**Background**

Makers of small conveyors, labellers and feeders need a compact gear motor with a square gearbox, to bolt behind a machine plate and turn a roller or screw slowly in either direction. Their machines supply only 220 V, 50 Hz single-phase mains, a fuse, a stop contactor and a two-way direction switch.

**Goals**

- 15 W motor rating, 60:1 reduction, 5 N m at 20 r/min, both ways, continuous duty; about 42 W drawn from the mains.
- Side load on the output shaft of 150 N at 10 mm from its tip, or 250 N at 20 mm from its tip; 40 N along the shaft toward the motor.
- The machine doesn't need the shaft held when power is off.

**Constraints**

- Machine plate: 70 mm square seat; four M5 bolts on an 82 mm circle, at the corners; a 32 mm locating boss, 2 mm high, centred 15 mm above the middle of the seat.
- Output shaft on the boss's axis, square to the plate: 10 mm h7, ending 32 mm from the mounting face, for a hub with a 4 x 4 x 25 mm parallel key.
- Behind the plate: 135 mm of depth over the 70 mm square, and 35 mm more on one side for wiring and electrical parts.
- Mass up to 1.8 kg.
- Indoors, dry, up to 40 °C; IP20.
- 30,000 a year. A middle-priced product: cost matters, but not at the expense of continuous duty.
- The maker is a general motor and drive manufacturer with machining, press, casting, moulding, sheet-metal, gear-cutting, heat-treatment, winding and finishing capacity, in house or at regular suppliers, and buys standard parts from the trade.

The designer's answer:

**What the shaft asks for**

Four gear meshes at about 90% each pass on 66% of the power. The motor must then give 5 / (60 x 0.66) = 0.126 N m at 60 x 20 = 1,200 r/min. I rate it at 0.125 N m, which is 15.7 W.

The side load matters as much as the torque. With 250 N at 20 mm from the tip and the last gear pulling the same way, the front output bearing sees about 650 N.

**A motor that reverses with one switch**

A shaded-pole motor is simple, but its direction is built in. A DC motor needs a rectifier or driver, and brushes wear in continuous duty. I choose a capacitor induction motor with two like windings, 90 electrical degrees apart. Feeding one or the other sets the direction, and a 1.5 µF capacitor bridges them.

At 50 Hz, four poles turn the field at 1,500 r/min, so 1,200 r/min is 20% slip. Six poles would stop at 1,000. The stator has 16 slots, one for each side of eight coils, each of 620 turns of 0.17 mm wire.

The cage is die cast in A380, like the housings. Its resistance is about twice that of pure aluminium, so the bars are large, at 13.4 mm² each, and the air gap is only 0.2 mm. The price is heat: a fifth of the power crossing the gap is lost in the cage. The iron over each bar is 0.25 mm thick, so that little flux leaks past the bar. The sheets are blanked at 34.1 mm, which leaves a punchable 0.5 mm there, and the cast core is skimmed to 33.6 mm.

**Fitting 60:1 into a 70 mm square**

A worm would give the ratio in one stage, but it would lay the 77 mm long motor across the plate, where only 35 mm is free. Parallel shafts keep the motor behind the gearbox.

Three equal stages need 3.9:1 each. On the last 14-tooth, module 0.8 pinion, that means a 55-tooth wheel of 22 mm pitch radius. Its axis lies 15 mm off centre, so it would reach 37 mm, and the square ends at 35 mm. An uneven split could shrink that wheel but would enlarge the others. I take four stages, 4 x 2 x 3 x 2.5 = 60, at the cost of one more shaft. No wheel then exceeds 14 mm pitch radius, and the output wheel clears the cavity wall by about 1.6 mm.

**Teeth sized by the torque they carry**

| Mesh | Teeth | Module | Wheel width | Tooth force | Force / (width x module) |
|---|---|---|---|---|---|
| 1, helical | 10:40 | 0.5 | 4 mm | 47 N | 24 MPa |
| 2 | 16:32 | 0.6 | 5 mm | 94 N | 31 MPa |
| 3 | 12:36 | 0.7 | 7 mm | 193 N | 39 MPa |
| 4 | 14:35 | 0.8 | 10 mm | 393 N | 49 MPa |

A tooth-form factor of about 3 puts the last pinion near 150 MPa, modest for case-hardened 16MnCr5, which bears about 400; flank pressure must still be worked out. Positive profile shift keeps the small pinions from being undercut. The wheels take the same shift negative, so centre distances stay standard.

Only the fast first mesh is helical, for quiet running. Its thrust is 47 x tan 20° = 17 N. A 30 N wave washer preloads the two 608 rotor bearings, so the rotor stays put when the thrust reverses.

**The output end**

The wheels step forward one by one, which puts the output wheel beside the front bearing. That bearing is a 6901, loaded to 650 N against a static rating of 1,460 N. Its dynamic 2,890 N gives 73,000 hours at 20 r/min. Its 12 mm bore passes clear over the 10 mm shaft end. A 6 mm sintered bush carries the rear.

The shaft is C45. At the inner end of the keyway, counting only the 7.5 mm round core beside it, 150 N x 17 mm gives 62 MPa in bending and 5 N m gives 60 MPa in shear, about 121 MPa combined. Doubling the bending for the notch gives 162 MPa, of about 250 in fatigue. The 40 N inward load goes through a thrust washer to the bearing plate, after 0.3 mm of end play.

The countershafts run in oil-soaked bronze bushes, cheaper and smaller than ball bearings. They carry up to 175 N on a 4 x 4 mm bush of shaft B (11 MPa), and 373 N on a 6 x 6 mm bush of shaft C (10 MPa). Sliding speeds are low, 0.03 m/s and 0.016 m/s.

**Holding a hot steel core in aluminium**

The stator's ground rim is 0.05 to 0.1 mm larger than the frame's 60 mm bore. At 0.1 mm, the 2 mm shell would see 0.1 / 60 x 71,000 = 118 MPa on a rigid core, and somewhat less on a real one; A380 yields at about 160.

Aluminium grows more than steel. By 105 °C the difference is about 0.05 mm, and the loosest fit has no grip left. The frame is therefore staked over the core and into four notches in its rim, so that a stalled, hot core can't turn.

**Housings and gears at 30,000 a year**

Frame, bracket, gear case and bearing plate are A380 die castings, machined at seats, faces and holes, and round the frame's shell. Milling them from solid would waste most of the metal. Casting asks for draft, rounded pockets and even walls; the case's corners are cored out for this reason.

The sheets come from progressive dies, at 72 for each core. Wheels and countershafts are turned from bar, hobbed and case-hardened, and their bores or journals are ground; the pinion on the 42CrMo4 rotor shaft is induction hardened. Wheels and rotor core are pressed on straight-knurled seats.

**Wires, seals and bought parts**

Polyester film lines and closes each slot and parts the two windings. The common lead passes through a self-holding cut-out that opens at 120 °C. After a jam, a self-resetting one would start the roller or screw again as the motor cools, perhaps on the hand that clears it. This one has a small heater across its contact, which keeps it open until the mains are switched off. It is allowed 13 x 5.5 x 4.4 mm, sleeve included, and the make bought must keep to that. Set on edge on the end turns, it rises 6.2 mm with its tie, and 6.8 mm is free under the bracket's skirt. Three leads are tied down to an end turn, varnished in, and leave through a grommet. The earth wire has an M4 screw in the flange. All four end in one keyed plug. The capacitor sits on the machine's plate beside the gearbox.

Lip seals keep grease out of the motor and inside the case. An O-ring seals the joint at the 65 mm spigot.

**Assembly and service**

1. The stator is wound and varnished, lowered into the frame at 125 °C, and staked.
2. Wave washer, rotor and bracket follow from the front.
3. The gearbox is built face down: output shaft, then C, B and A, washers, grease, and the plate on two dowels.
4. It goes onto the motor with a twist along the helix. Two M3 screws hold the halves together on and off the machine; the four M5 bolts pass through both.

Off the machine, removing the two M3 screws separates the gearbox. The stator is not replaceable.

**Check against the brief**

- Torque: missed on paper. 0.125 x 60 x 0.66 = 4.95 N m, 1% under the target on an estimated efficiency. The gearbox's efficiency must first be measured on samples; coils and capacitor must then be worked out again for the motor torque that 5 N m takes at 1,200 r/min, and tested for torque and for the extra heat before production.
- 60:1, both directions: met by the tooth counts and two like windings. 20 r/min: not shown; the new coils must hold 1,200 r/min, speed under load to be tested.
- 15 W: to be tested; the rated point is 15.7 W, and rises with the torque of the new coils. 42 W input: to be tested.
- Side and axial loads: met for strength, with the bearing at 650 N of 1,460 N. Bush wear is to be tested; at 10 to 11 MPa, where about 10 is usual in running, those of B and C must first be enlarged.
- Plate, boss and shaft: met in size, 70 mm square, holes on 82 mm, boss 32 x 2 mm at 15 mm, shaft 10 mm h7 ending at 32 mm; the boss's fit and the shaft's squareness still need tolerances.
- Depth: met, 7 + 70 + 45 = 122 mm of 135. Side room: met, 28.5 mm of 35 to the end of the capacitor's lug.
- Mass: met on an estimate of 1.62 kg of 1.8.
- 40 °C, continuous: to be tested. An estimated 71 K winding rise running light gives 111 °C, only 9 K below the cut-out. The new coils' rise must be worked out; if higher, the core must be lengthened.
- IP20: met; the windings are enclosed and the splices insulated.
- No holding: accepted, so there is no brake.
- 30,000 a year: the processes suit it, but it isn't shown until machine hours are worked out. Cost: not costed; grinding the stator rim and skimming the rotor are extra steps.

The weakest point in use is starting. An estimated 0.12 N m at rest gives 0.12 x 60 x 0.66 = 4.75 N m, so a machine that needs the full 5 N m from rest may not start. The new coils and capacitor must also give 0.126 N m at rest, or the buyer be asked what starting takes.

The model doesn't yet have the new coils and capacitor or the larger bushes called for above: it still has the original ones.

design.py (build123d, millimetres) builds the pieces and their assembly, and ends with product, the parts list, where each made piece names the folder of its shop programs. Its other words: bodies: what moves as one, the first standing still; joins: how the copies of a body hold; joints: a tree, each at 0 in the pose drawn; couples: gears, screws, belts and cables; cables: drawn only; order: each copy with the way it comes from, and how far; show: about six seconds of the product at work; stands: false if it is held, hung or bolted down; mounted: what a wall, door or bench holds; set: formed after fitting; yearly: how many are made in a year; spec: the ratings, loads, sizes and flows of such a product; drives: what moves each axis; tools: tool points with their payload; tolerances: datums, sizes and fits that matter, by piece. Part 1 of 2:

FILE: design.py
"""70 mm square AC gear motor: a 15 W four-pole capacitor motor under a 60:1 parallel-shaft gearhead.

The pieces are drawn with Z along the shafts, from the joint face between motor and gearhead toward
the output, and Y from the rotor's axis toward the output's. UNIT lays the whole on its side.
"""

import math
from typing import NamedTuple

from build123d import *


def polar(radius, angle, about=(0, 0)):
    return (about[0] + radius * math.cos(math.radians(angle)), about[1] + radius * math.sin(math.radians(angle)))


# ---------------------------------------------------------------- outside
SQUARE = 70
CORNER_R = 5
FLANGE_T = 7
BODY_D = 64
BODY_L = 70
REAR_R = 5
CASE_L = 45
BOSS_D = 32
BOSS_H = 2
OFFSET = 15  # output axis above the rotor's
OUTPUT_D = 10  # h7
OUTPUT_L = 32  # from the mounting face
REAR_Z = -FLANGE_T - BODY_L
BOSS_Z = CASE_L + BOSS_H
TIP_Z = CASE_L + OUTPUT_L

# ---------------------------------------------------------------- fits and casting
LEAD_IN = 0.4  # chamfer of seats and bores
EDGE = 0.3  # chamfer of shaft ends and small holes
RUNNING = 0.03  # a journal under its bush
TIGHT = 0.04  # the ground crests of a knurled seat over the wheel's soft bore
ROTOR_TIGHT = 0.08  # the same over the rotor's punched bore
BEARING_TIGHT = 0.005  # a k5 seat over the ball bearing's bore
SHRUNK = 0.08  # stator and bracket over the frame's H7 bore: 0.05 to 0.1 on the stator, 101 MPa in the shell at most, and tight up to 105 C
BUSH_TIGHT = 0.03  # a bush as sold, s7, over its H7 seat
SNUG = 0.02  # the dowels' holes in the case, and the P9 keyway, under their size
DRAFT = 1.5
STEEP_DRAFT = 3  # short bosses and ribs
FLANGE_DRAFT = 1  # the flange's rim leans in 0.1 to leave the die
CAST_R, FLOOR_R = 1.2, 0.6


# ---------------------------------------------------------------- standard parts
class Ring(NamedTuple):
    bore: float
    outer: float
    width: float


ROTOR_BEARING = Ring(8, 22, 7)  # 608
OUTPUT_BEARING = Ring(12, 24, 6)  # 6901: it passes clear over keyway and seal track, and bears 650 N of its 1,460
ROTOR_SEAL = Ring(8, 18, 5)
OUTPUT_SEAL = Ring(OUTPUT_D, 18, 4)
SMALL_BUSH = Ring(4, 8, 4)
LARGE_BUSH = Ring(6, 10, 6)
SMALL_WASHER = Ring(4, 8, 0.5)  # DIN 988
LARGE_WASHER = Ring(6, 12, 0.5)  # DIN 988
WASHER_ON = {SMALL_BUSH: SMALL_WASHER, LARGE_BUSH: LARGE_WASHER}
WASHER_PLAY = 0.08  # as sold, the bore is so much over its size, and the rim under
WAVE_WASHER = Ring(17.8, 21.6, 1.2)  # at its working height; 2.06 free
WAVE_T = 0.3
LOCK_WASHER = Ring(4.1, 7.6, 0.9)  # DIN 127
KEY_W, KEY_L, KEYWAY_DEPTH = 4, 25, 2.5
KEYWAY_W = KEY_W - SNUG
KEY_Z = TIP_Z - 2 - KEY_L / 2
DOWEL_D, DOWEL_L = 3, 8  # ISO 2338
PLATE_SCREW_D, PLATE_SCREW_L, PLATE_SCREW_HEAD = 3, 10, 6.72  # ISO 10642
EARTH_SCREW_D, EARTH_SCREW_L = 4, 8  # ISO 7045
JOIN_SCREW_D, JOIN_SCREW_L, JOIN_SCREW_HEAD = 3, 10, 5.5  # ISO 4762
M3_CLEARANCE = 3.4

# ---------------------------------------------------------------- mounting holes and joining screws
# The standard 70 mm face: four free holes of 5.5 on a circle of 82 take the machine's M5 bolts, through flange and case
BOLT_CIRCLE = 82
BOLT_HOLE = 5.5
BOLTS_AT = [polar(BOLT_CIRCLE / 2, angle) for angle in (45, 135, 225, 315)]
# Two screws, sunk in the flange's back, keep motor and gearhead shut and clocked, on the machine and off it
JOIN_CIRCLE = 74
JOIN_SCREWS_AT = [polar(JOIN_CIRCLE / 2, angle) for angle in (55, 235)]
COUNTERBORE_D, COUNTERBORE_DEPTH = 6, 3.3
JOIN_SEAT_Z = COUNTERBORE_DEPTH - FLANGE_T

# ---------------------------------------------------------------- joint of motor and gearhead
SPIGOT_D, SPIGOT_H, SPIGOT_PLAY, SPIGOT_WALL = 65, 3, 0.03, 2.5
CORD = 1.5  # O-ring
GROOVE_DEPTH, GROOVE_W = 0.3, 1.4
LEDGE_Z = -0.2  # the bracket's flange lies below the joint face, and keeps the O-ring
RECESS_D, RECESS_Z = 68, -1.7  # in the frame, for that flange
BEVEL = 1.6  # in the case's mouth; it squeezes the cord by a fifth

# ---------------------------------------------------------------- stator
SHEET = 0.5
SHEETS = 72
STACK = SHEET * SHEETS
STACK_Z = -59.5  # rear face of both cores
STACK_TOP = STACK_Z + STACK
STATOR_D, STATOR_BORE = 60, 34
SLOTS = 16
SLOT_PITCH = 360 / SLOTS
SLOT_CENTRE, SLOT_R = 23, 3  # the slot's round bottom; its sides leave parallel teeth
SLOT_TOP, SLOT_MOUTH = 17.8, 1.8
PEG_D, PEG_H, PEG_CIRCLE, PEGS = 2, 0.25, 55, 4  # half-sheared pegs interlock the sheets
PEG_TIGHT = 0.02  # the die's hole over its punch
NOTCHES, NOTCH_D, NOTCH_CIRCLE = 4, 2.4, 61.2  # in the rim, behind teeth: the frame is staked into them, so a hot stator can't turn
NOTCH_ANGLES = [2.5 * SLOT_PITCH + k * 360 / NOTCHES for k in range(NOTCHES)]
NOTCHES_AT = [polar(NOTCH_CIRCLE / 2, angle) for angle in NOTCH_ANGLES]
FILM = 0.25  # polyester, class B: liners, wedges, phase bands and the tape
CUFF = 2.5  # liner and wedge beyond the core: the creepage path from wire to iron at the ends
LINER_TOP = SLOT_TOP + FILM  # where the liner's legs end, short of the slot's corners
WEDGE_H = 3  # its legs lap the liner's by 2.8: the creepage path along the slot
TURNS, WIRE_D = 620, 0.17
COILS = 4  # a winding, one for each pole
COIL_SPAN = 3 * SLOT_PITCH
BUNDLE_W, BUNDLE_H, BUNDLE_BEND = 4, 6.4, 4
AUXILIARY_R = 20.3  # the inner layer of end turns; then the phase band, then the outer layer
PHASE_BAND_R = AUXILIARY_R + BUNDLE_W / 2
MAIN_R = PHASE_BAND_R + FILM + BUNDLE_W / 2
FORMED_R = MAIN_R + BUNDLE_W / 2  # the end turns are pressed to this size: 2.2 and more from the frame
MAIN_ANGLE = SLOT_PITCH + COIL_SPAN / 2
AUXILIARY_ANGLE = MAIN_ANGLE - 2 * SLOT_PITCH  # 90 electrical degrees away
COIL_NECK, END_TURN = 2.6, 10.2  # beyond the core: straight, and in all
END_TURN_Z = STACK_TOP + END_TURN
BAND_Z, BAND_W = 2.8, 8  # phase band and tape, from the core: they stand past the end turns on both edges
CORD_D = 0.7  # lacing
LINK_D = 0.6  # sleeved wire from coil to coil
PROTECTOR_L, PROTECTOR_W, PROTECTOR_H = 13, 4.4, 5.5  # on edge: its tie stays 0.6 under the bracket's skirt
PROTECTOR_R = PHASE_BAND_R + FILM + PROTECTOR_W / 2

# ---------------------------------------------------------------- rotor
AIR_GAP = 0.2
ROTOR_D = STATOR_BORE - 2 * AIR_GAP  # as skimmed on its shaft
ROTOR_BLANK_D = 34.1  # as blanked and cast: the punch leaves a whole thickness of sheet over each slot
ROTOR_BORE = 10
BARS = 22
SKEW = 360 / BARS
SKEW_KEY_D = 1.6  # a notch in each sheet's bore: the helical key of the casting arbor sets the skew by it
BRIDGE = 0.25  # the iron that closes each slot, as skimmed: thin, so that little flux leaks past the bars
BAR_OUTER_R, BAR_INNER_R, BAR_CENTRES = 1.3, 0.5, 5.7  # a pear-shaped bar between two circles: 13.4 mm2, between teeth of 1.7
BAR_OUTER = ROTOR_D / 2 - BRIDGE - BAR_OUTER_R
BAR_INNER = BAR_OUTER - BAR_CENTRES
END_RING = Ring(13.5, 33.2, 4.5)  # it covers the bars' ends, and stays under the skimmed rim
RING_DRAFT = 5

# ---------------------------------------------------------------- motor frame and bracket
WALL = 2.5
FLOOR_Z = REAR_Z + WALL
STATOR_LEDGE = 1
STAKE_ANGLE = 6  # lugs staked down from the bore onto the stator's front face, and into its notches
STAKE_PROUD, STAKE_H, STAKE_KEY = 0.6, 1, 1
STAKE_DENT, STAKE_DENT_H = 0.3, 2.9  # the dent gives lug and key their metal
HUB_D = 27.5  # round both rotor bearings
SPRING_Z = FLOOR_Z + 1
SPRING_RELIEF_D = 17
REAR_BEARING_Z = SPRING_Z + WAVE_WASHER.width
REAR_HUB_Z = REAR_BEARING_Z + ROTOR_BEARING.width
WEB_Z = -0.6  # the bracket's face toward the gears
SKIRT_Z = -6.5
ROTOR_SEAL_Z = -7
FRONT_BEARING_Z = ROTOR_SEAL_Z - 0.5 - ROTOR_BEARING.width
BRACKET_HOLE = 9
LEAD_ANGLE, LEAD_Z, LEAD_HOLE = -22.5, -11.8, 6
GROMMET = Ring(4, 9, 1.5)  # bore, flanges and their thickness
LEAD_D, LEADS_H = 1.6, 3  # 20 AWG, and one of them on top of two
EARTH_AT = (31, -20.5)
TERMINAL_T, TERMINAL_BARREL, TERMINAL_REACH = 0.75, 3.3, 11

# ---------------------------------------------------------------- gear train
PRESSURE_ANGLE = 20
BACKLASH = 0.04  # off the teeth of each gear


class Gear(NamedTuple):
    module: float
    teeth: int
    shift: float
    helix: float = 0  # + is right-handed

    @property
    def pitch_r(self):
        return self.module * self.teeth / 2 / math.cos(math.radians(self.helix))

    @property
    def tip_d(self):
        return 2 * (self.pitch_r + self.module * (1 + self.shift))

    def twist(self, length):
        return math.degrees(length * math.tan(math.radians(self.helix)) / self.pitch_r)


class Stage(NamedTuple):
    """One mesh. The wheel's shift is the pinion's, negative, so the centre distance stays standard."""

    pinion: Gear
    teeth: int
    width: float
    bore: float

    @property
    def wheel(self):
        return Gear(self.pinion.module, self.teeth, -self.pinion.shift, -self.pinion.helix)

    @property
    def centres(self):
        return self.pinion.pitch_r + self.wheel.pitch_r

    @property
    def ratio(self):
        return self.teeth / self.pinion.teeth


STAGE_1 = Stage(Gear(0.5, 10, 0.4, 20), teeth=40, width=4, bore=6)
STAGE_2 = Stage(Gear(0.6, 16, 0.2), teeth=32, width=5, bore=6)
STAGE_3 = Stage(Gear(0.7, 12, 0.35), teeth=36, width=7, bore=9)
STAGE_4 = Stage(Gear(0.8, 14, 0.3), teeth=35, width=10, bore=10.5)  # 4 x 2 x 3 x 2.5 = 60


def heading(start, end):
    return math.degrees(math.atan2(end[1] - start[1], end[0] - start[0]))


def between(first, to_first, second, to_second):
    """The axis that lies at these centre distances from two others."""
    apart = math.dist(first, second)
    corner = math.acos((to_first**2 + apart**2 - to_second**2) / (2 * to_first * apart))
    return polar(to_first, heading(first, second) - math.degrees(corner), first)


ROTOR_AT = (0, 0)
OUTPUT_AT = (0, OFFSET)
A_AT = polar(STAGE_1.centres, 251)
B_AT = polar(STAGE_2.centres, 2.5, A_AT)
C_AT = between(B_AT, STAGE_3.centres, OUTPUT_AT, STAGE_4.centres)

WHEEL_GAP = 0.6
OVERLAP = 0.5  # a pinion past its wheel
END_PLAY = 0.3
WHEEL_1_Z = 5.2
WHEEL_2_Z = WHEEL_1_Z + STAGE_1.width + WHEEL_GAP
WHEEL_3_Z = WHEEL_2_Z + STAGE_2.width + WHEEL_GAP
WHEEL_4_Z = WHEEL_3_Z + STAGE_3.width + WHEEL_GAP + END_PLAY  # these two can float toward each other
OUTPUT_COLLAR_D, OUTPUT_COLLAR_H = 15, 2.5  # between the wheel and the bearing, on whose inner ring alone it bears
OUTPUT_BEARING_Z = WHEEL_4_Z + STAGE_4.width + OUTPUT_COLLAR_H
PINION_TIP_Z = 14.5

# ---------------------------------------------------------------- gear case and bearing plate
FRONT_WALL_Z = CASE_L - WALL
DECK_Z = 35  # faces of the bosses on the front wall
CAVITY_D = 63.8
BOSS_WALL, RIB_W = 2.4, 2.4
RIBS = [(A_AT, B_AT, 6), (B_AT, C_AT, RIB_W), (A_AT, OUTPUT_AT, RIB_W), (A_AT, polar(SQUARE, 225), RIB_W), (OUTPUT_AT, (0, SQUARE), 22)]
OUTPUT_SEAL_Z = BOSS_Z - 1 - OUTPUT_SEAL.width
OUTPUT_HOLE = 11.5
BUSH_SHOULDER, BUSH_RELIEF = 0.7, 1
WASHER_NEST = 1  # the case's bushes lie so much below the deck, and their thrust washers are caught by the rim in the nest above
FRONT_BUSH_Z = DECK_Z + WASHER_NEST
LUG_CIRCLE, LUG_R = 56.5, 3
SCREWS_AT = [polar(LUG_CIRCLE / 2, angle) for angle in (168, 340)]
DOWELS_AT = [polar(LUG_CIRCLE / 2, angle) for angle in (190, 276)]  # unevenly spaced: the plate fits one way only
TAP_DEPTH, TAP_DRILL, TAP_DRILLED = 8, 2.5, 9.5
DOWEL_DEPTH, DOWEL_DRILL, DOWEL_DRILLED = 5, 2.8, 5.8
CORNER_WALL, CORNER_LAND = 1.8, 1.3  # each corner is cored from the joint face: its wall outside, and beside the bevel
CORNER_FLOOR_Z = CASE_L - 4
CORNER_DRAFT = 1.2
JOIN_BOSS_R = 3  # round the joining screws' threads
PLATE_D = 64.6
PLATE_BOSS_Z = 0.5
PLATE_Z = SPIGOT_H + 0.3
PLATE_TOP = PLATE_BOSS_Z + LARGE_BUSH.width
DISH_Z = PLATE_BOSS_Z + SMALL_BUSH.width  # floor of the dish under the first wheel
DISH_CLEAR = 0.8
PINION_HOLE = 9
PLATE_SCREW_HOLE, DOWEL_SLIP = M3_CLEARANCE, 0.02
BUSHES = [(A_AT, SMALL_BUSH), (B_AT, SMALL_BUSH), (C_AT, LARGE_BUSH)]
PLATE_BUSHES = [*BUSHES, (OUTPUT_AT, LARGE_BUSH)]

# ---------------------------------------------------------------- shafts
# Each is a list of steps from its rear end: (name, diameter, z at which the step ends).
SMALL_SHOULDER_Z = DISH_Z + SMALL_WASHER.width
LARGE_SHOULDER_Z = PLATE_TOP + LARGE_WASHER.width
FRONT_SHOULDER_Z = FRONT_BUSH_Z - SMALL_WASHER.width - END_PLAY
ROTOR_SHAFT = [
    ("rear journal", ROTOR_BEARING.bore + BEARING_TIGHT, REAR_HUB_Z),
    ("lead", ROTOR_BORE - 0.2, STACK_Z),
    ("seat", ROTOR_BORE + ROTOR_TIGHT, STACK_TOP),
    ("collar", 12, FRONT_BEARING_Z),
    ("front journal", ROTOR_BEARING.bore + BEARING_TIGHT, -1.8),
    ("neck", 4.4, WHEEL_1_Z - OVERLAP),  # the hob's run-out
    ("pinion", STAGE_1.pinion.tip_d, PINION_TIP_Z),
]
SHAFT_A = [
    ("rear journal", SMALL_BUSH.bore - RUNNING, SMALL_SHOULDER_Z),
    ("seat", STAGE_1.bore + TIGHT, WHEEL_1_Z + STAGE_1.width),
    ("pinion", STAGE_2.pinion.tip_d, WHEEL_2_Z + STAGE_2.width + OVERLAP),
    ("body", 7, FRONT_SHOULDER_Z),
    ("front journal", SMALL_BUSH.bore - RUNNING, FRONT_BUSH_Z + SMALL_BUSH.width),
]
SHAFT_B = [
    ("rear journal", SMALL_BUSH.bore - RUNNING, SMALL_SHOULDER_Z),
    ("lead", STAGE_2.bore - 0.2, WHEEL_2_Z),
    ("seat", STAGE_2.bore + TIGHT, WHEEL_2_Z + STAGE_2.width),
    ("pinion", STAGE_3.pinion.tip_d, WHEEL_3_Z + STAGE_3.width + OVERLAP),
    ("body", 6.5, FRONT_SHOULDER_Z),
    ("front journal", SMALL_BUSH.bore - RUNNING, FRONT_BUSH_Z + SMALL_BUSH.width),
]
SHAFT_C = [
    ("rear journal", LARGE_BUSH.bore - RUNNING, LARGE_SHOULDER_Z),
    ("lead", STAGE_3.bore - 0.2, WHEEL_3_Z),
    ("seat", STAGE_3.bore + TIGHT, WHEEL_3_Z + STAGE_3.width),
    ("pinion", STAGE_4.pinion.tip_d, WHEEL_4_Z + STAGE_4.width + EDGE),
    ("body", 9, FRONT_SHOULDER_Z),
    ("front journal", LARGE_BUSH.bore - RUNNING, FRONT_BUSH_Z + LARGE_BUSH.width),
]
OUTPUT_SHAFT = [
    ("rear journal", LARGE_BUSH.bore - RUNNING, LARGE_SHOULDER_Z + END_PLAY),
    ("lead", STAGE_4.bore - 0.2, WHEEL_4_Z),
    ("seat", STAGE_4.bore + TIGHT, WHEEL_4_Z + STAGE_4.width),
    ("collar", OUTPUT_COLLAR_D, OUTPUT_BEARING_Z),
    ("bearing journal", OUTPUT_BEARING.bore + BEARING_TIGHT, OUTPUT_BEARING_Z + OUTPUT_BEARING.width - EDGE),
    ("front journal", OUTPUT_D, TIP_Z),
]

# ---------------------------------------------------------------- capacitor and plug, on the far side
CAPACITOR_L, CAPACITOR_H, CAPACITOR_T = 37, 26, 15
CAPACITOR_LUG, CAPACITOR_HOLE, CAPACITOR_PITCH = 11, 4.5, 28
POLES, POLE_PITCH = 4, 4.2
PLUG_L, PLUG_H, PLUG_NOSE, CONTACT_D = 12, 5.4, 8, 2.6
SPLICE_SLEEVE = Ring(3.6, 5.6, 26)  # its mouth takes two leads side by side
SPLICE_BARREL = Ring(1.8, SPLICE_SLEEVE.bore, 15)

ON_FLOOR = (Align.CENTER, Align.CENTER, Align.MIN)
HANGING = (Align.CENTER, Align.CENTER, Align.MAX)


# ================================================================ sketches that several pieces share
def section(points):
    """Half of a round piece's section, from (radius, z) corners; a third number rounds that corner."""
    with BuildSketch(Plane.XZ) as half:
        Polygon(*[point[:2] for point in points], align=None)
        for point in points:
            if len(point) > 2:
                fillet(half.vertices().sort_by_distance((*point[:2], 0))[0], point[2])
    return half.sketch


def bore_at(at, z, points):
    """Cuts a round hole of that section into the piece that is being built."""
    revolve(Pos(*at, z) * section(points), Axis((*at, 0), (0, 0, 1)), mode=Mode.SUBTRACT)


def lean(depth, draft):
    return depth * math.tan(math.radians(draft))


def shaft_outline(start, steps):
    """The (radius, z) corners of a stepped shaft, with a chamfer on each edge that stands out."""
    corners = []
    for k, (name, d, end) in enumerate(steps):
        before = steps[k - 1][1] if k else 0
        after = steps[k + 1][1] if k + 1 < len(steps) else 0
        rise, fall = (min(EDGE, (d - other) / 2) for other in (before, after))
        corners += [(d / 2 - rise, start), (d / 2, start + rise)] if rise > 0 else [(d / 2, start)]
        corners += [(d / 2, end - fall), (d / 2 - fall, end)] if fall > 0 else [(d / 2, end)]
        start = end
    return [p for k, p in enumerate(corners) if k == 0 or math.dist(p, corners[k - 1]) > 1e-6]


def shaft_section(start, steps):
    return section([(0, start), *shaft_outline(start, steps), (0, steps[-1][2])])


def span(steps, name):
    """From where to where the named step of a shaft runs; not for its first step."""
    k = [step[0] for step in steps].index(name)
    return steps[k - 1][2], steps[k][2]


def tooth_gaps(gear):
    """The gaps that the hob cuts: involute flanks and a round root. A tooth stands on +X."""
    pressure = math.atan(math.tan(math.radians(PRESSURE_ANGLE)) / math.cos(math.radians(gear.helix)))
    base = gear.pitch_r * math.cos(pressure)
    root = gear.pitch_r - gear.module * (1.25 - gear.shift)
    foot, top = max(base, root + 0.2 * gear.module), gear.tip_d / 2 + 0.05
    tooth = (math.pi / 2 + 2 * gear.shift * math.tan(math.radians(PRESSURE_ANGLE))) / gear.teeth - BACKLASH / 2 / gear.pitch_r
    flank = []
    for share in (0, 0.1, 0.35, 0.65, 1):
        radius = foot + share * (top - foot)
        roll = math.acos(base / radius)
        half = tooth + math.tan(pressure) - pressure - (math.tan(roll) - roll)
        flank.append(polar(radius, 180 / gear.teeth - math.degrees(half)))
    other = [(x, -y) for x, y in flank]
    with BuildSketch() as gap:
        with BuildLine():
            Spline(*other)
            Polyline(other[-1], (top, other[-1][1]), (top, flank[-1][1]), flank[-1])
            Spline(*flank)
            ThreePointArc(flank[0], (root, 0), other[0])
        make_face()
    return [Rot(Z=(k + 0.5) * 360 / gear.teeth) * gap.face() for k in range(gear.teeth)]


def hobbed(gear, start, end):
    """What the hob takes out between two levels; a helix winds on from the first."""
    faces = [Pos(Z=start) * gap for gap in tooth_gaps(gear)]
    if gear.helix:
        return [Solid.extrude_linear_with_rotation(face, (0, 0, start), (0, 0, end - start), gear.twist(end - start)) for face in faces]
    return [Solid.extrude(face, (0, 0, end - start)) for face in faces]


def bush_seat(bush):
    """A blind seat from z = 0 up: lead-in, the washer's nest, shoulder, and the tip of the cored hole as room for grease."""
    r, depth, core = bush.outer / 2, WASHER_NEST + bush.width, bush.outer / 2 - BUSH_SHOULDER
    nest = WASHER_ON[bush].outer / 2
    step = [(nest, WASHER_NEST), (r + EDGE, WASHER_NEST), (r, WASHER_NEST + EDGE)] if nest > r else []
    return [(0, 0), (nest + EDGE, 0), (nest, EDGE), *step, (r, depth), (core, depth), (core - lean(BUSH_RELIEF, STEEP_DRAFT), depth + BUSH_RELIEF), (0, depth + BUSH_RELIEF)]


def blind_hole(size, depth, drill, drilled):
    """A reamed or tapped hole from z = 0 up, with its lead-in and the drilled hole beyond it."""
    return [(0, 0), (size / 2 + EDGE, 0), (size / 2, EDGE), (size / 2, depth), (drill / 2, depth), (drill / 2, drilled), (0, drilled + lean(drill / 2, 20))]


# ================================================================ die castings
def frame_room():
    """The inside of the motor frame, from the joint face to the floor of the rear bearing's seat."""
    bore, seat = STATOR_D / 2, ROTOR_BEARING.outer / 2
    ledge = bore - STATOR_LEDGE
    return [
        (0, 0), (RECESS_D / 2, 0), (RECESS_D / 2, RECESS_Z),
        (bore + LEAD_IN, RECESS_Z), (bore, RECESS_Z - LEAD_IN), (bore, STACK_Z), (ledge, STACK_Z),
        (ledge - lean(STACK_Z - FLOOR_Z, DRAFT), FLOOR_Z, REAR_R - WALL),
        (HUB_D / 2 + lean(REAR_HUB_Z - FLOOR_Z, STEEP_DRAFT), FLOOR_Z, CAST_R), (HUB_D / 2, REAR_HUB_Z),
        (seat + LEAD_IN, REAR_HUB_Z), (seat, REAR_HUB_Z - LEAD_IN), (seat, SPRING_Z),
        (SPRING_RELIEF_D / 2, SPRING_Z), (SPRING_RELIEF_D / 2 - 1, FLOOR_Z), (0, FLOOR_Z),
    ]


def frame_blank():
    """The motor frame before the stator is staked in."""
    with BuildPart() as frame:
        with BuildSketch():
            RectangleRounded(SQUARE, SQUARE, CORNER_R)
        extrude(amount=-FLANGE_T, taper=FLANGE_DRAFT)
        revolve(section([(0, -FLANGE_T), (0, REAR_Z), (BODY_D / 2, REAR_Z, REAR_R), (BODY_D / 2, -FLANGE_T)]), Axis.Z)
        revolve(section(frame_room()), Axis.Z, mode=Mode.SUBTRACT)
        with Locations(BOLTS_AT):
            Cylinder(BOLT_HOLE / 2, FLANGE_T, align=HANGING, mode=Mode.SUBTRACT)
        with Locations([(*at, JOIN_SEAT_Z) for at in JOIN_SCREWS_AT]):
            Cone(COUNTERBORE_D / 2 + lean(COUNTERBORE_DEPTH, DRAFT), COUNTERBORE_D / 2, COUNTERBORE_DEPTH, align=HANGING, mode=Mode.SUBTRACT)
            Cylinder(M3_CLEARANCE / 2, FLANGE_T, align=ON_FLOOR, mode=Mode.SUBTRACT)
        with Locations(EARTH_AT):
            Cylinder(EARTH_SCREW_D / 2, FLANGE_T, align=HANGING, mode=Mode.SUBTRACT)  # M4 for the earth wire
        with Locations(Pos(Z=LEAD_Z) * Rot(Z=LEAD_ANGLE) * Rot(Y=90)):
            Cylinder(LEAD_HOLE / 2, BODY_D, align=ON_FLOOR, mode=Mode.SUBTRACT)  # for the grommet
    return frame.part


def make_motor_frame():
    bore, lug_top = STATOR_D / 2, STACK_TOP + STAKE_H
    dent_top = lug_top + STAKE_DENT_H
    lug = section([(bore - STAKE_PROUD, STACK_TOP), (bore + 1, STACK_TOP), (bore + 1, lug_top), (bore - STAKE_PROUD, lug_top)])
    dent = section([(bore - 1, lug_top), (bore + STAKE_DENT, lug_top), (bore + STAKE_DENT, dent_top), (bore - 1, dent_top)])
    blank = frame_blank()
    with BuildPart() as frame:
        add(blank)
        with Locations([(*at, STACK_TOP) for at in NOTCHES_AT]):
            Cylinder(NOTCH_D / 2, STAKE_KEY, align=HANGING)
        for angle in NOTCH_ANGLES:
            place = Rot(Z=angle - STAKE_ANGLE / 2)
            revolve(place * lug, Axis.Z, STAKE_ANGLE)
            revolve(place * dent, Axis.Z, STAKE_ANGLE, mode=Mode.SUBTRACT)
    return frame.part


def bracket_outside():
    """The bracket's turned rim, from the top of the spigot down to the end of the skirt."""
    spigot, skirt, flange = (SPIGOT_D - SPIGOT_PLAY) / 2, (STATOR_D + SHRUNK) / 2, RECESS_D / 2 - 0.1
    groove_top = LEDGE_Z + GROOVE_W
    return [
        (spigot - EDGE, SPIGOT_H), (spigot, SPIGOT_H - EDGE), (spigot, groove_top),
        (spigot - GROOVE_DEPTH, groove_top), (spigot - GROOVE_DEPTH, LEDGE_Z), (flange, LEDGE_Z),
        (flange, RECESS_Z), (skirt, RECESS_Z), (skirt, SKIRT_Z + LEAD_IN), (skirt - LEAD_IN, SKIRT_Z),
    ]


def bracket_bore():
    """The seats of bearing and seal, from the hub's end up."""
    bearing, seal = ROTOR_BEARING.outer / 2, ROTOR_SEAL.outer / 2
    shoulder, lip = FRONT_BEARING_Z + ROTOR_BEARING.width, ROTOR_SEAL_Z + ROTOR_SEAL.width
    return [
        (bearing + LEAD_IN, FRONT_BEARING_Z), (bearing, FRONT_BEARING_Z + LEAD_IN), (bearing, shoulder),
        (seal + LEAD_IN, shoulder), (seal, shoulder + LEAD_IN), (seal, lip), (BRACKET_HOLE / 2, lip), (BRACKET_HOLE / 2, WEB_Z),
    ]


def bracket_web(stock=0):
    """The cast faces of the bracket, under and over its web; stock lengthens the rims that are faced."""
    under, skirt, spigot = WEB_Z - WALL, STATOR_D / 2 - WALL, SPIGOT_D / 2 - SPIGOT_WALL
    hub = HUB_D / 2 + lean(under - FRONT_BEARING_Z, STEEP_DRAFT)
    below = [(skirt + lean(stock, STEEP_DRAFT), SKIRT_Z - stock), (skirt - lean(under - SKIRT_Z, STEEP_DRAFT), under, CAST_R),
             (hub, under, CAST_R), (HUB_D / 2 - lean(stock, STEEP_DRAFT), FRONT_BEARING_Z - stock)]
    above = [(spigot - lean(SPIGOT_H - WEB_Z, STEEP_DRAFT), WEB_Z, CAST_R), (spigot + lean(stock, STEEP_DRAFT), SPIGOT_H + stock)]
    return below, above


def make_front_bracket():
    below, above = bracket_web()
    with BuildPart() as bracket:
        revolve(section([*bracket_outside(), *below, *bracket_bore(), *above]), Axis.Z)
    return bracket.part


def corners(sketch):
    """The vertices at which a sketch's outline breaks."""
    def breaks(vertex):
        ways = [edge.tangent_at(end) for edge in sketch.edges() for end in (0, 1) if (edge @ end - Vector(vertex)).length < 1e-4]
        return abs(ways[0].dot(ways[1])) < 0.999
    return sketch.vertices().filter_by(breaks)


def case_cavity(inset=0, bosses=False):
    """The gear room across Z, between the plate's lugs; near the front wall, between bosses and ribs too."""
    with BuildSketch() as room:
        Circle(CAVITY_D / 2 - inset)
        for lug in (*SCREWS_AT, *DOWELS_AT):
            with Locations(Location(lug, heading(ROTOR_AT, lug))):
                SlotCenterPoint((LUG_R, 0), (0, 0), 2 * (LUG_R + inset), mode=Mode.SUBTRACT)
        if bosses:
            for at, ring in (*BUSHES, (OUTPUT_AT, OUTPUT_BEARING)):
                with Locations(at):
                    Circle(ring.outer / 2 + BOSS_WALL, mode=Mode.SUBTRACT)
            for start, end, width in RIBS:
                with Locations(Location(start, heading(start, end))):
                    Rectangle(math.dist(start, end), width, align=(Align.MIN, Align.CENTER), mode=Mode.SUBTRACT)
        fillet(corners(room), CAST_R)
    return room.sketch


def cored(outline, z, depth, angle):
    """A core of that outline at z, which narrows upward by its draft."""
    with BuildPart() as core:
        extrude(Pos(Z=z) * outline, depth, dir=(0, 0, 1))
        draft(core.faces().filter_by(Plane.XY, reverse=True), Plane.XY.offset(z), angle)
    return core.part


def front_pockets():
    """Between the bosses and ribs, from the deck to the front wall."""
    rooms = case_cavity(lean(DECK_Z - PLATE_TOP, DRAFT) + 0.15, bosses=True)
    with BuildPart() as pockets:
        for room in rooms.faces():
            add(cored(room, DECK_Z, FRONT_WALL_Z - DECK_Z, STEEP_DRAFT))
        fillet(pockets.edges().group_by(Axis.Z)[-1], FLOOR_R)
    return pockets.part


def output_bore():
    """The seats of the output's bearing and seal, from the deck to the boss's face."""
    bearing, seal = OUTPUT_BEARING.outer / 2, OUTPUT_SEAL.outer / 2
    shoulder, lip = OUTPUT_BEARING_Z + OUTPUT_BEARING.width, OUTPUT_SEAL_Z + OUTPUT_SEAL.width
    return [
        (0, DECK_Z), (bearing + LEAD_IN, DECK_Z), (bearing, DECK_Z + LEAD_IN), (bearing, shoulder), (seal + EDGE, shoulder),
        (seal, shoulder + EDGE), (seal, lip), (OUTPUT_HOLE / 2, lip), (OUTPUT_HOLE / 2, BOSS_Z), (0, BOSS_Z),
    ]


def corner_cores(stock=0):
    """The pockets that hollow the four corners up to the front wall, and leave a boss for each joining screw."""
    grown = lean(stock, CORNER_DRAFT)
    with BuildSketch() as pockets:
        side = SQUARE - 2 * (CORNER_WALL - grown)
        RectangleRounded(side, side, CORNER_R - CORNER_WALL + grown)
        Circle(SPIGOT_D / 2 + BEVEL + CORNER_LAND - grown, mode=Mode.SUBTRACT)
        for x, y in JOIN_SCREWS_AT:
            SlotCenterPoint((x / 2, y), (x, y), 2 * (JOIN_BOSS_R - grown), mode=Mode.SUBTRACT)
        fillet(corners(pockets), CORNER_WALL + grown)
    with BuildPart() as cores:
        for pocket in pockets.faces():
            add(cored(pocket, -stock, CORNER_FLOOR_Z + stock, CORNER_DRAFT))
    return cores.part


def make_gear_case():
    mouth = SPIGOT_D / 2
    with BuildPart() as case:
        with BuildSketch():
            RectangleRounded(SQUARE, SQUARE, CORNER_R)  # four slides form the sides, so they need no draft
        extrude(amount=CASE_L)
        with Locations((*OUTPUT_AT, CASE_L)):
            Cylinder(BOSS_D / 2, BOSS_H, align=ON_FLOOR)
        bore_at(ROTOR_AT, 0, [(0, 0), (mouth + BEVEL, 0), (mouth, BEVEL), (mouth, PLATE_TOP), (0, PLATE_TOP)])
        add(cored(case_cavity(), PLATE_TOP, DECK_Z - PLATE_TOP, DRAFT), mode=Mode.SUBTRACT)
        add(front_pockets(), mode=Mode.SUBTRACT)
        bore_at(OUTPUT_AT, 0, output_bore())
        for at, bush in BUSHES:
            bore_at(at, DECK_Z, bush_seat(bush))
        for at in SCREWS_AT:  # M3
            bore_at(at, PLATE_TOP, blind_hole(PLATE_SCREW_D, TAP_DEPTH, TAP_DRILL, TAP_DRILLED))
        for at in DOWELS_AT:
            bore_at(at, PLATE_TOP, blind_hole(DOWEL_D - SNUG, DOWEL_DEPTH, DOWEL_DRILL, DOWEL_DRILLED))
        add(corner_cores(), mode=Mode.SUBTRACT)
        for at in JOIN_SCREWS_AT:  # M3
            bore_at(at, 0, blind_hole(JOIN_SCREW_D, TAP_DEPTH, TAP_DRILL, TAP_DRILLED))
        with Locations(BOLTS_AT):
            Cylinder(BOLT_HOLE / 2, CASE_L, align=ON_FLOOR, mode=Mode.SUBTRACT)
    return case.part


def plate_dish(grown=0):
    """The dish that clears the first wheel and holds the bushes of shafts A and B."""
    with BuildSketch() as dish:
        with Locations(A_AT):
            Circle(STAGE_1.wheel.tip_d / 2 + DISH_CLEAR + grown)
        with Locations(B_AT):
            Circle(SMALL_WASHER.outer / 2 + DISH_CLEAR + grown)
        with Locations(ROTOR_AT):
            Circle(PINION_HOLE / 2 + DISH_CLEAR + grown)
        fillet(corners(dish), CAST_R)
    return dish.sketch


def make_bearing_plate():
    thickness = PLATE_TOP - PLATE_Z
    with BuildPart() as plate:
        with Locations((0, 0, PLATE_Z)):
            Cone(PLATE_D / 2 - lean(thickness, STEEP_DRAFT), PLATE_D / 2, thickness, align=ON_FLOOR)
        add(cored(plate_dish(2), DISH_Z - WALL, PLATE_Z - DISH_Z + WALL, -STEEP_DRAFT))
        for at, bush in PLATE_BUSHES:
            r = bush.outer / 2 + BOSS_WALL
            with Locations((*at, PLATE_BOSS_Z)):
                Cone(r, r + lean(PLATE_Z - PLATE_BOSS_Z, STEEP_DRAFT), PLATE_Z - PLATE_BOSS_Z, align=ON_FLOOR)
        add(cored(plate_dish(), DISH_Z, PLATE_TOP - DISH_Z, -STEEP_DRAFT), mode=Mode.SUBTRACT)
        for at, bush in PLATE_BUSHES:
            with Locations((*at, PLATE_BOSS_Z + bush.width)):
                CounterSinkHole(bush.outer / 2, bush.outer / 2 + EDGE, bush.width, counter_sink_angle=90)
        with Locations((*ROTOR_AT, DISH_Z)):
            Cone(PINION_HOLE / 2 + lean(WALL, STEEP_DRAFT), PINION_HOLE / 2, WALL, align=HANGING, mode=Mode.SUBTRACT)
        with Locations([(*at, PLATE_TOP) for at in DOWELS_AT]):
            CounterSinkHole((DOWEL_D + DOWEL_SLIP) / 2, DOWEL_D / 2 + EDGE, thickness, counter_sink_angle=90)
        with Locations([Location((*at, PLATE_Z), (180, 0, 0)) for at in SCREWS_AT]):
            CounterSinkHole(PLATE_SCREW_HOLE / 2, PLATE_SCREW_HEAD / 2, thickness, counter_sink_angle=90)
    return plate.part


# ================================================================ stator
def pear(top, centre, radius, side, mouth=None):
    """A slot along +X: flat at top, round about centre, its sides opening by the angle side."""
    touch = polar(radius, 90 + side, (centre, 0))
    corner = (top, touch[1] - lean(touch[0] - top, side))
    neck = [(top, mouth / 2), (STATOR_BORE / 2 - 1, mouth / 2)] if mouth else []
    upper = [touch, corner, *neck]
    with BuildSketch() as slot:
        with BuildLine():
            Polyline(*upper, *[(x, -y) for x, y in reversed(upper)])
            ThreePointArc((touch[0], -touch[1]), (centre + radius, 0), touch)
        make_face()
    return slot.sketch


PEGS_AT = [polar(PEG_CIRCLE / 2, SLOT_PITCH / 2 + k * 360 / PEGS) for k in range(PEGS)]


def make_stator_lamination():
    """Its rim is drawn as it is ground in the stack."""
    slot = pear(SLOT_TOP, SLOT_CENTRE, SLOT_R, SLOT_PITCH / 2, SLOT_MOUTH)
    with BuildPart() as lamination:
        with BuildSketch():
            Circle((STATOR_D + SHRUNK) / 2)
            Circle(STATOR_BORE / 2, mode=Mode.SUBTRACT)
            with PolarLocations(0, SLOTS):
                add(slot, mode=Mode.SUBTRACT)
            with Locations(NOTCHES_AT):
                Circle(NOTCH_D / 2, mode=Mode.SUBTRACT)
        extrude(amount=SHEET)
        with Locations(PEGS_AT):
            Cylinder((PEG_D + PEG_TIGHT) / 2, SHEET + PEG_H, align=ON_FLOOR)
            Cylinder(PEG_D / 2, PEG_H, align=ON_FLOOR, mode=Mode.SUBTRACT)
    return lamination.part


def lined(top, layers):
    """A slot from top outward, inside so many layers of film."""
    return pear(top, SLOT_CENTRE, SLOT_R - layers * FILM, SLOT_PITCH / 2)


def folded(top, layers, radius):
    """The same, with its two corners at the top folded to a radius."""
    room = lined(top, layers)
    with BuildSketch() as fold:
        add(room)
        fillet(fold.vertices().group_by(Axis.X)[0], radius)
    return fold.sketch


def slot_fill(clear=0):
    """What liner and wedge leave of a slot for the wire, which stays so much clear of the wedge's edges."""
    under_wedge, beyond_wedge = folded(SLOT_TOP + FILM, 2, FILM), lined(SLOT_TOP + WEDGE_H + clear, 1)
    with BuildSketch() as fill:
        add(under_wedge)
        add(beyond_wedge)
    return fill.sketch


def make_slot_liner():
    outside, inside = lined(LINER_TOP, 0), lined(LINER_TOP, 1)
    with BuildPart() as liner:
        with BuildSketch():
            add(outside)
            add(inside, mode=Mode.SUBTRACT)
        extrude(amount=STACK / 2 + CUFF, both=True)
    return liner.part


def make_slot_wedge():
    """A U that lies under the tips of the teeth, with its legs inside the liner's."""
    outside, fill = folded(SLOT_TOP, 1, 2 * FILM), slot_fill()
    with BuildPart() as wedge:
        with BuildSketch():
            add(outside)
            add(fill, mode=Mode.SUBTRACT)
        extrude(amount=STACK / 2 + CUFF, both=True)
    return wedge.part


def coil(layer):
    """All the turns of one pole as one bundle: two sides in their slots, and an arch at each end"""
    neck, crown = STACK / 2 + COIL_NECK, STACK / 2 + END_TURN - BUNDLE_H / 2
    arc = COIL_SPAN / 2 - math.degrees(math.atan(BUNDLE_BEND / layer))
    across, fill = Plane.XZ.rotated((0, 0, arc)), slot_fill(WIRE_D)
    with BuildPart() as wound:
        with BuildSketch(across) as bundle:
            with Locations((layer, crown)):
                RectangleRounded(BUNDLE_W, BUNDLE_H, BUNDLE_W / 2 - 0.5)
        revolve(bundle.sketch, Axis.Z, -arc)
        revolve(bundle.sketch, Axis((0, 0, crown - BUNDLE_BEND), -across.x_dir), 90)
        extrude(wound.faces().filter_by(Plane.XY).sort_by(Axis.Z)[0], crown - BUNDLE_BEND - neck, dir=(0, 0, -1))
        Cylinder(layer + BUNDLE_W / 2 - 0.01, STACK, align=ON_FLOOR, rotation=(0, 0, 180), mode=Mode.INTERSECT)  # the forming die
        extrude(Rot(Z=COIL_SPAN / 2) * fill, neck, dir=(0, 0, 1))
        mirror(about=Plane.XZ)
        mirror(about=Plane.XY)
    return wound.part


def make_main_coil():
    return coil(MAIN_R)


def make_auxiliary_coil():
    return coil(AUXILIARY_R)


def make_phase_band():
    """It parts the end turns of the two windings. Its ends overlap, and are drawn as one thickness"""
    return tube(2 * PHASE_BAND_R, 2 * (PHASE_BAND_R + FILM), BAND_W)


def make_winding_tape():
    """Round the rear end turns, where the frame's bore steps in."""
    return tube(2 * FORMED_R, 2 * (FORMED_R + FILM), BAND_W)


def cord_loop(inner, outer, high, turns=1):
    """Lacing cord round these radii, from under the phase band up to this height over the core."""
    with BuildPart() as loop:
        with BuildSketch(Plane.XZ):
            with Locations(((inner + outer) / 2, (BAND_Z + high) / 2)):
                RectangleRounded(outer - inner + 2 * CORD_D, high - BAND_Z + 2 * CORD_D, CORD_D)
                Rectangle(outer - inner, high - BAND_Z, mode=Mode.SUBTRACT)
        extrude(amount=turns * CORD_D / 2, both=True)
    return loop.part


def make_lacing_cord():
    return cord_loop(AUXILIARY_R - BUNDLE_W / 2, FORMED_R + FILM, BAND_Z + BAND_W)


def make_protector_tie():
    return cord_loop(PHASE_BAND_R, PROTECTOR_R + PROTECTOR_W / 2, END_TURN + PROTECTOR_H)


def make_lead_tie():
    """It binds the three leads down on an arch of the winding, ahead of their joints, and the varnish sets it: pull, push and twist end here."""
    return cord_loop(AUXILIARY_R - BUNDLE_W / 2, PHASE_BAND_R + FILM, END_TURN + LEADS_H, turns=2)


def make_thermal_protector():
    with BuildPart() as protector:
        with BuildSketch(Plane.XZ):
            RectangleRounded(PROTECTOR_W, PROTECTOR_H, 1, align=(Align.CENTER, Align.MIN))
        extrude(amount=PROTECTOR_L / 2, both=True)
    return protector.part


# ================================================================ rotor
def rotor_bar():
    side = math.degrees(math.asin((BAR_OUTER_R - BAR_INNER_R) / (BAR_OUTER - BAR_INNER)))
    outer, inner = polar(BAR_OUTER_R, 90 + side, (BAR_OUTER, 0)), polar(BAR_INNER_R, 90 + side, (BAR_INNER, 0))
    with BuildSketch() as bar:
        with BuildLine():
            ThreePointArc((outer[0], -outer[1]), (BAR_OUTER + BAR_OUTER_R, 0), outer)
            Line(outer, inner)
            ThreePointArc(inner, (BAR_INNER - BAR_INNER_R, 0), (inner[0], -inner[1]))
            Line((inner[0], -inner[1]), (outer[0], -outer[1]))
        make_face()
    return bar.face()


def make_rotor_lamination():
    """Its rim is drawn as it is skimmed on the finished rotor."""
    slot = rotor_bar()
    with BuildPart() as lamination:
        with BuildSketch():
            Circle(ROTOR_D / 2)
            Circle(ROTOR_BORE / 2, mode=Mode.SUBTRACT)
            with Locations((ROTOR_BORE / 2, 0)):
                Circle(SKEW_KEY_D / 2, mode=Mode.SUBTRACT)
            with PolarLocations(0, BARS):
                add(slot, mode=Mode.SUBTRACT)
        extrude(amount=SHEET)
    return lamination.part


def make_rotor_cage():
    """Skewed bars and two end rings, cast into the stack.

    Bars, rings, air gap, winding and capacitor are sized for A380, at 0.082 ohm mm2/m when hot."""
    bar = Solid.extrude_linear_with_rotation(rotor_bar(), (0, 0, 0), (0, 0, STACK), SKEW)
    inner, outer, high = END_RING.bore / 2, END_RING.outer / 2, END_RING.width
    slope = lean(high, RING_DRAFT)
    with BuildPart() as cage:
        revolve(section([(inner, 0), (inner + slope, -high, 1), (outer - slope, -high, 1), (outer, 0)]), Axis.Z)
        mirror(about=Plane.XY.offset(STACK / 2))
        with PolarLocations(0, BARS):
            add(bar)
    return cage.part


# ================================================================ shafts and wheels
def pinion_shaft(start, steps, pinion):
    """A stepped shaft with its pinion cut on it. Its seat is knurled straight, and drawn plain at the ground crests"""
    gaps = hobbed(pinion, *span(steps, "pinion"))
    with BuildPart() as shaft:
        revolve(shaft_section(start, steps), Axis.Z)
        add(gaps, mode=Mode.SUBTRACT)
    return shaft.part


def make_rotor_shaft():
    return pinion_shaft(REAR_BEARING_Z, ROTOR_SHAFT, STAGE_1.pinion)


def make_pinion_shaft_a():
    return pinion_shaft(PLATE_BOSS_Z, SHAFT_A, STAGE_2.pinion)


def make_pinion_shaft_b():
    return pinion_shaft(PLATE_BOSS_Z, SHAFT_B, STAGE_3.pinion)


def make_pinion_shaft_c():
    return pinion_shaft(PLATE_BOSS_Z, SHAFT_C, STAGE_4.pinion)


def make_output_shaft():
    """Its seat is knurled like the others. The tip's edge is broken for hand and seal"""
    with BuildPart() as shaft:
        revolve(shaft_section(PLATE_BOSS_Z, OUTPUT_SHAFT), Axis.Z)
        with BuildSketch(Plane.YZ.offset(OUTPUT_D / 2)):
            with Locations((0, KEY_Z)):
                SlotOverall(KEY_L, KEYWAY_W, rotation=90)
        extrude(amount=-KEYWAY_DEPTH, mode=Mode.SUBTRACT)
    return shaft.part


def wheel_outline(stage):
    """The blank of a wheel, round its section from the bore's rear mouth."""
    bore, tip, width = stage.bore / 2, stage.wheel.tip_d / 2, stage.width
    return [(bore + EDGE, 0), (tip - EDGE, 0), (tip, EDGE), (tip, width - EDGE), (tip - EDGE, width), (bore + EDGE, width), (bore, width - EDGE), (bore, EDGE)]


def wheel(stage):
    gaps = hobbed(stage.wheel, 0, stage.width)
    with BuildPart() as toothed:
        revolve(section(wheel_outline(stage)), Axis.Z)
        add(gaps, mode=Mode.SUBTRACT)
    return toothed.part


def make_helical_wheel():
    return wheel(STAGE_1)


def make_second_wheel():
    return wheel(STAGE_2)


def make_third_wheel():
    return wheel(STAGE_3)


def make_output_wheel():
    return wheel(STAGE_4)


# ================================================================ bought parts
def tube(bore, outer, width, edge=0):
    with BuildPart() as ring:
        with BuildSketch():
            Circle(outer / 2)
            Circle(bore / 2, mode=Mode.SUBTRACT)
        extrude(amount=width)
        if edge:
            chamfer(ring.edges().filter_by(GeomType.CIRCLE), edge)
    return ring.part


def ball_track(bearing, play=0):
    """The room in which the balls run."""
    with BuildSketch(Plane.XZ) as track:
        with Locations(((bearing.bore + bearing.outer) / 4, bearing.width / 2)):
            Circle(0.14 * (bearing.outer - bearing.bore) + play)
    return track.sketch


def inner_ring(bearing):
    track = ball_track(bearing, 0.02)
    with BuildPart() as ring:
        add(tube(bearing.bore, bearing.bore + 0.32 * (bearing.outer - bearing.bore), bearing.width))
        revolve(track, Axis.Z, mode=Mode.SUBTRACT)
    return ring.part


def outer_ring(bearing):
    """With its two shields; the balls in their cage are drawn as one ring"""
    room, balls = bearing.outer - bearing.bore, ball_track(bearing)
    with BuildPart() as ring:
        add(tube(bearing.bore + 0.36 * room, bearing.outer, bearing.width))
        chamfer(ring.edges().filter_by(GeomType.CIRCLE).group_by(SortBy.RADIUS)[-1], EDGE)
        with Locations((0, 0, bearing.width / 2)):
            Cylinder(bearing.outer / 2 - 0.15 * room, bearing.width - 2, mode=Mode.SUBTRACT)
        revolve(balls, Axis.Z)
    return ring.part


def lip_seal(seal):
    """DIN 3760 form A: the air side lies on z = 0, the sprung lip faces the grease."""
    r, room, w = seal.bore / 2, (seal.outer - seal.bore) / 2, seal.width
    shell = [(0.93, 0), (1, 0.1), (1, 0.9), (0.93, 1), (0.76, 1), (0.72, 0.95), (0.72, 0.28)]
    lip = [(0.3, 0.28), (0.25, 0.42), (0.3, 0.56), (0.3, 0.76), (0.36, 0.8), (0.36, 0.88), (0.3, 0.95), (0.23, 0.95), (0, 0.72), (0.205, 0.28), (0.22, 0)]
    with BuildPart() as ring:
        with BuildSketch(Plane.XZ):
            Polygon(*[(r + a * room, b * w) for a, b in shell], *[(r + a * w, b * w) for a, b in lip], align=None)
            with Locations((r + 0.34 * w, 0.66 * w)):
                Circle(0.07 * w)  # garter spring
        revolve(axis=Axis.Z)
    return ring.part


def make_o_ring():
    with BuildPart() as ring:
        Torus(SPIGOT_D / 2 - GROOVE_DEPTH + CORD / 2, CORD / 2)
    return ring.part


def make_wave_washer():
    rise = (WAVE_WASHER.width - WAVE_T) / 2
    rims = [Edge.make_spline([(*polar(d / 2, a), rise + rise * math.cos(math.radians(3 * a))) for a in range(0, 360, 10)], periodic=True)
            for d in (WAVE_WASHER.bore, WAVE_WASHER.outer)]
    with BuildPart() as washer:
        extrude(Face.make_surface_from_curves(*rims), amount=WAVE_T, dir=(0, 0, 1))
    return washer.part


def make_key():
    with BuildPart() as key:
        with BuildSketch(Plane.YZ):
            SlotOverall(KEY_L, KEY_W, rotation=90)
        extrude(amount=KEY_W)
        chamfer(key.edges().filter_by(Axis.X, reverse=True), 0.2)
    return key.part


def make_joining_screw():
    with BuildPart() as screw:
        Cylinder(JOIN_SCREW_HEAD / 2, JOIN_SCREW_D, align=ON_FLOOR)
        Cylinder(JOIN_SCREW_D / 2, JOIN_SCREW_L, align=HANGING)
        rims = screw.edges().filter_by(GeomType.CIRCLE).sort_by(Axis.Z)
        chamfer([rims[0], rims[-1]], EDGE)
        with BuildSketch(Plane.XY.offset(JOIN_SCREW_D)):
            RegularPolygon(1.25, 6, major_radius=False)
        extrude(amount=-1.65, mode=Mode.SUBTRACT)
    return screw.part

def make_plate_screw():
    r, head = PLATE_SCREW_D / 2, PLATE_SCREW_HEAD / 2
    with BuildPart() as screw:
        revolve(section([(0, 0), (0, -PLATE_SCREW_L), (r - EDGE, -PLATE_SCREW_L), (r, EDGE - PLATE_SCREW_L), (r, r - head), (head, 0)]), Axis.Z)
        with BuildSketch():
            RegularPolygon(1, 6, major_radius=False)
        extrude(amount=-1.3, mode=Mode.SUBTRACT)
    return screw.part


def make_earth_screw():
    with BuildPart() as screw:
        Cylinder(EARTH_SCREW_D, 3.1, align=ON_FLOOR)
        fillet(screw.edges().sort_by(Axis.Z)[-1], 1.7)
        Cylinder(EARTH_SCREW_D / 2, EARTH_SCREW_L, align=HANGING)
        with BuildSketch(Plane.XY.offset(3.1)):
            Rectangle(4.4, 1)
            Rectangle(1, 4.4)
        extrude(amount=-1.8, mode=Mode.SUBTRACT)
    return screw.part


def make_dowel():
    with BuildPart() as dowel:
        Cylinder(DOWEL_D / 2, DOWEL_L, align=ON_FLOOR)
        chamfer(dowel.edges().filter_by(GeomType.CIRCLE), EDGE)
    return dowel.part


def make_earth_terminal():
    with BuildPart() as terminal:
        with BuildSketch():
            Circle(EARTH_SCREW_D)
            Rectangle(7, 2.8, align=(Align.MIN, Align.CENTER))
            Circle(EARTH_SCREW_D / 2 + 0.15, mode=Mode.SUBTRACT)
        extrude(amount=TERMINAL_T)
        with BuildSketch(Plane.YZ.offset(TERMINAL_REACH)):
            with Locations((0, TERMINAL_BARREL / 2)):
                Circle(TERMINAL_BARREL / 2)
                Circle(TERMINAL_BARREL / 2 - TERMINAL_T, mode=Mode.SUBTRACT)
        extrude(amount=-4.8)
    return terminal.part


def make_grommet():
    """It follows the frame's wall; its axis is +X, from the rotor's axis."""
    inside, outside = STATOR_D / 2, BODY_D / 2
    with BuildPart() as grommet:
        with BuildSketch(Plane.YZ):
            Circle(GROMMET.outer / 2)
        extrude(amount=BODY_D)
        add(tube(2 * (inside - GROMMET.width), 2 * (outside + GROMMET.width), BODY_D).moved(Pos(Z=-outside)), mode=Mode.INTERSECT)
        add(tube(2 * inside, 2 * outside, BODY_D).moved(Pos(Z=-outside)), mode=Mode.SUBTRACT)
        with BuildSketch(Plane.YZ.offset(inside - 1)):
            Circle(LEAD_HOLE / 2)
        extrude(amount=outside - inside + 2)
        with BuildSketch(Plane.YZ):
            Circle(GROMMET.bore / 2)
        extrude(amount=BODY_D, mode=Mode.SUBTRACT)
    return grommet.part


def make_capacitor():
    """Its foot and lug lie on the machine's plate, beside the gearhead; the leads leave at the top."""
    eye = (0, (CAPACITOR_T + CAPACITOR_LUG) / 2)
    with BuildPart() as block:
        Box(CAPACITOR_L, CAPACITOR_T, CAPACITOR_H, align=ON_FLOOR)
        fillet(block.edges().filter_by(Axis.Z), 1)
        with BuildSketch():
            SlotCenterPoint((0, CAPACITOR_T / 2), eye, CAPACITOR_LUG)
            with Locations(eye):
                Circle(CAPACITOR_HOLE / 2, mode=Mode.SUBTRACT)
        extrude(amount=2.5)
    return block.part


def make_plug_housing():
    """The leads enter at x = 0; a cut corner on each nose and the latch let it mate one way only."""
    with BuildPart() as housing:
        Box(PLUG_L, POLES * POLE_PITCH + 1.2, PLUG_H, align=(Align.MIN, Align.CENTER, Align.MIN))
        with BuildSketch(Plane.YZ.offset(PLUG_L)):
            with Locations((0, PLUG_H / 2)), GridLocations(POLE_PITCH, 0, POLES, 1):
                Polygon((-1.8, -1.8), (1.8, -1.8), (1.8, 1), (1, 1.8), (-1.8, 1.8), align=None)
        extrude(amount=PLUG_NOSE)
        with BuildSketch(Plane.XZ):
            with Locations((PLUG_L, PLUG_H)):
                Polygon((-4, 0), (-2, 0), (-2, 1.4), (5, 1.4), (5, 0.4), (7, 1.8), (7, 2.6), (-9, 2.6), (-9, 1.4), (-4, 1.4), align=None)
        extrude(amount=1.7, both=True)
        with BuildSketch(Plane.YZ):
            with Locations((0, PLUG_H / 2)), GridLocations(POLE_PITCH, 0, POLES, 1):
                Circle(CONTACT_D / 2)
        extrude(amount=PLUG_L + PLUG_NOSE, mode=Mode.SUBTRACT)
    return housing.part


def make_plug_contact():
    return tube(LEAD_D, CONTACT_D, PLUG_L + PLUG_NOSE - 1)


# ================================================================ places
UNIT = Plane(origin=(0, 0, SQUARE / 2), x_dir=(0, 1, 0), z_dir=(1, 0, 0)).location
FLIP = Rot(X=180)
PLUG_AT = Plane(origin=(-55, 46, 21), x_dir=(-1, 0, 0), z_dir=(0, 1, 0)).location
CAPACITOR_AT = Plane(origin=(CASE_L, 45, CAPACITOR_L / 2), x_dir=(0, 0, 1), z_dir=(-1, 0, 0)).location
POLE_Y = [(k - (POLES - 1) / 2) * POLE_PITCH for k in range(POLES)]  # earth, red, white, blue
SPLICES_AT = [PLUG_AT * Pos(-20, POLE_Y[2] + k * (SPLICE_SLEEVE.outer + 1), PLUG_H / 2) * Rot(Y=90) for k in range(2)]  # white, blue
CORE_MIDDLE = STACK_Z + STACK / 2
LACING_ANGLES = [MAIN_ANGLE - SLOT_PITCH + k * 2 * SLOT_PITCH for k in range(SLOTS // 2)]
CORE_ENDS = ((STACK_TOP, Pos()), (STACK_Z, FLIP))
EARTH_WASHER_Z = -FLANGE_T - TERMINAL_T


def on(axis, z=0, turn=0):
    """A place on one of the unit's axes."""
    return UNIT * Pos(*axis, z) * Rot(Z=turn)


def pinion_place(axis, mate, run=0):
    """A tooth points at the mate's axis; run is the angle that a helix has wound on by there."""
    return on(axis, 0, heading(axis, mate) - run)


def wheel_place(axis, z, mate, stage):
    """A gap points at the mate's axis."""
    return on(axis, z, heading(axis, mate) + 180 / stage.teeth)


def spot(x, y, z):
    return list((UNIT * Pos(x, y, z)).position)


if __name__ == "__main__":
    stator_lamination, rotor_lamination = make_stator_lamination(), make_rotor_lamination()
    slot_liner, slot_wedge, phase_band = make_slot_liner(), make_slot_wedge(), make_phase_band()
    main_coil, auxiliary_coil, lacing_cord = make_main_coil(), make_auxiliary_coil(), make_lacing_cord()
    rotor_inner, rotor_outer = inner_ring(ROTOR_BEARING), outer_ring(ROTOR_BEARING)
    small_bush, large_bush = (tube(ring.bore, ring.outer + BUSH_TIGHT, ring.width, 0.2) for ring in (SMALL_BUSH, LARGE_BUSH))
    small_washer, large_washer = (tube(ring.bore + WASHER_PLAY, ring.outer - WASHER_PLAY, ring.width) for ring in (SMALL_WASHER, LARGE_WASHER))
    joining_screw, plate_screw, dowel = make_joining_screw(), make_plate_screw(), make_dowel()
    plug_contact, splice_sleeve, splice_barrel = make_plug_contact(), tube(*SPLICE_SLEEVE), tube(*SPLICE_BARREL)

    assembly = Compound(children=[
        on(ROTOR_AT) * make_motor_frame(),  # Motor frame-1
        on(ROTOR_AT) * make_front_bracket(),  # Front bracket-1
        on(ROTOR_AT) * make_gear_case(),  # Gear case-1
        on(ROTOR_AT) * make_bearing_plate(),  # Bearing plate-1
        *[on(ROTOR_AT, STACK_Z + k * SHEET) * stator_lamination for k in range(SHEETS)],  # Stator lamination
        *[on(ROTOR_AT, CORE_MIDDLE, k * SLOT_PITCH) * slot_liner for k in range(SLOTS)],  # Slot liner
        *[on(ROTOR_AT, CORE_MIDDLE, k * SLOT_PITCH) * slot_wedge for k in range(SLOTS)],  # Slot wedge
        *[on(ROTOR_AT, CORE_MIDDLE, MAIN_ANGLE + k * 360 / COILS) * main_coil for k in range(COILS)],  # Main coil
        *[on(ROTOR_AT, CORE_MIDDLE, AUXILIARY_ANGLE + k * 360 / COILS) * auxiliary_coil for k in range(COILS)],  # Auxiliary coil
        *[on(ROTOR_AT, z) * way * Pos(Z=BAND_Z) * phase_band for z, way in CORE_ENDS],  # Phase band
        on(ROTOR_AT, STACK_Z - BAND_Z) * FLIP * make_winding_tape(),  # Winding tape-1
        *[on(ROTOR_AT, z, angle) * way * lacing_cord for z, way in CORE_ENDS for angle in LACING_ANGLES],  # Lacing cord
        on(ROTOR_AT, END_TURN_Z, MAIN_ANGLE) * Pos(X=PROTECTOR_R) * make_thermal_protector(),  # Thermal protector-1
        on(ROTOR_AT, STACK_TOP, MAIN_ANGLE) * make_protector_tie(),  # Protector tie-1
        on(ROTOR_AT, LEAD_Z, LEAD_ANGLE) * make_grommet(),  # Grommet-1
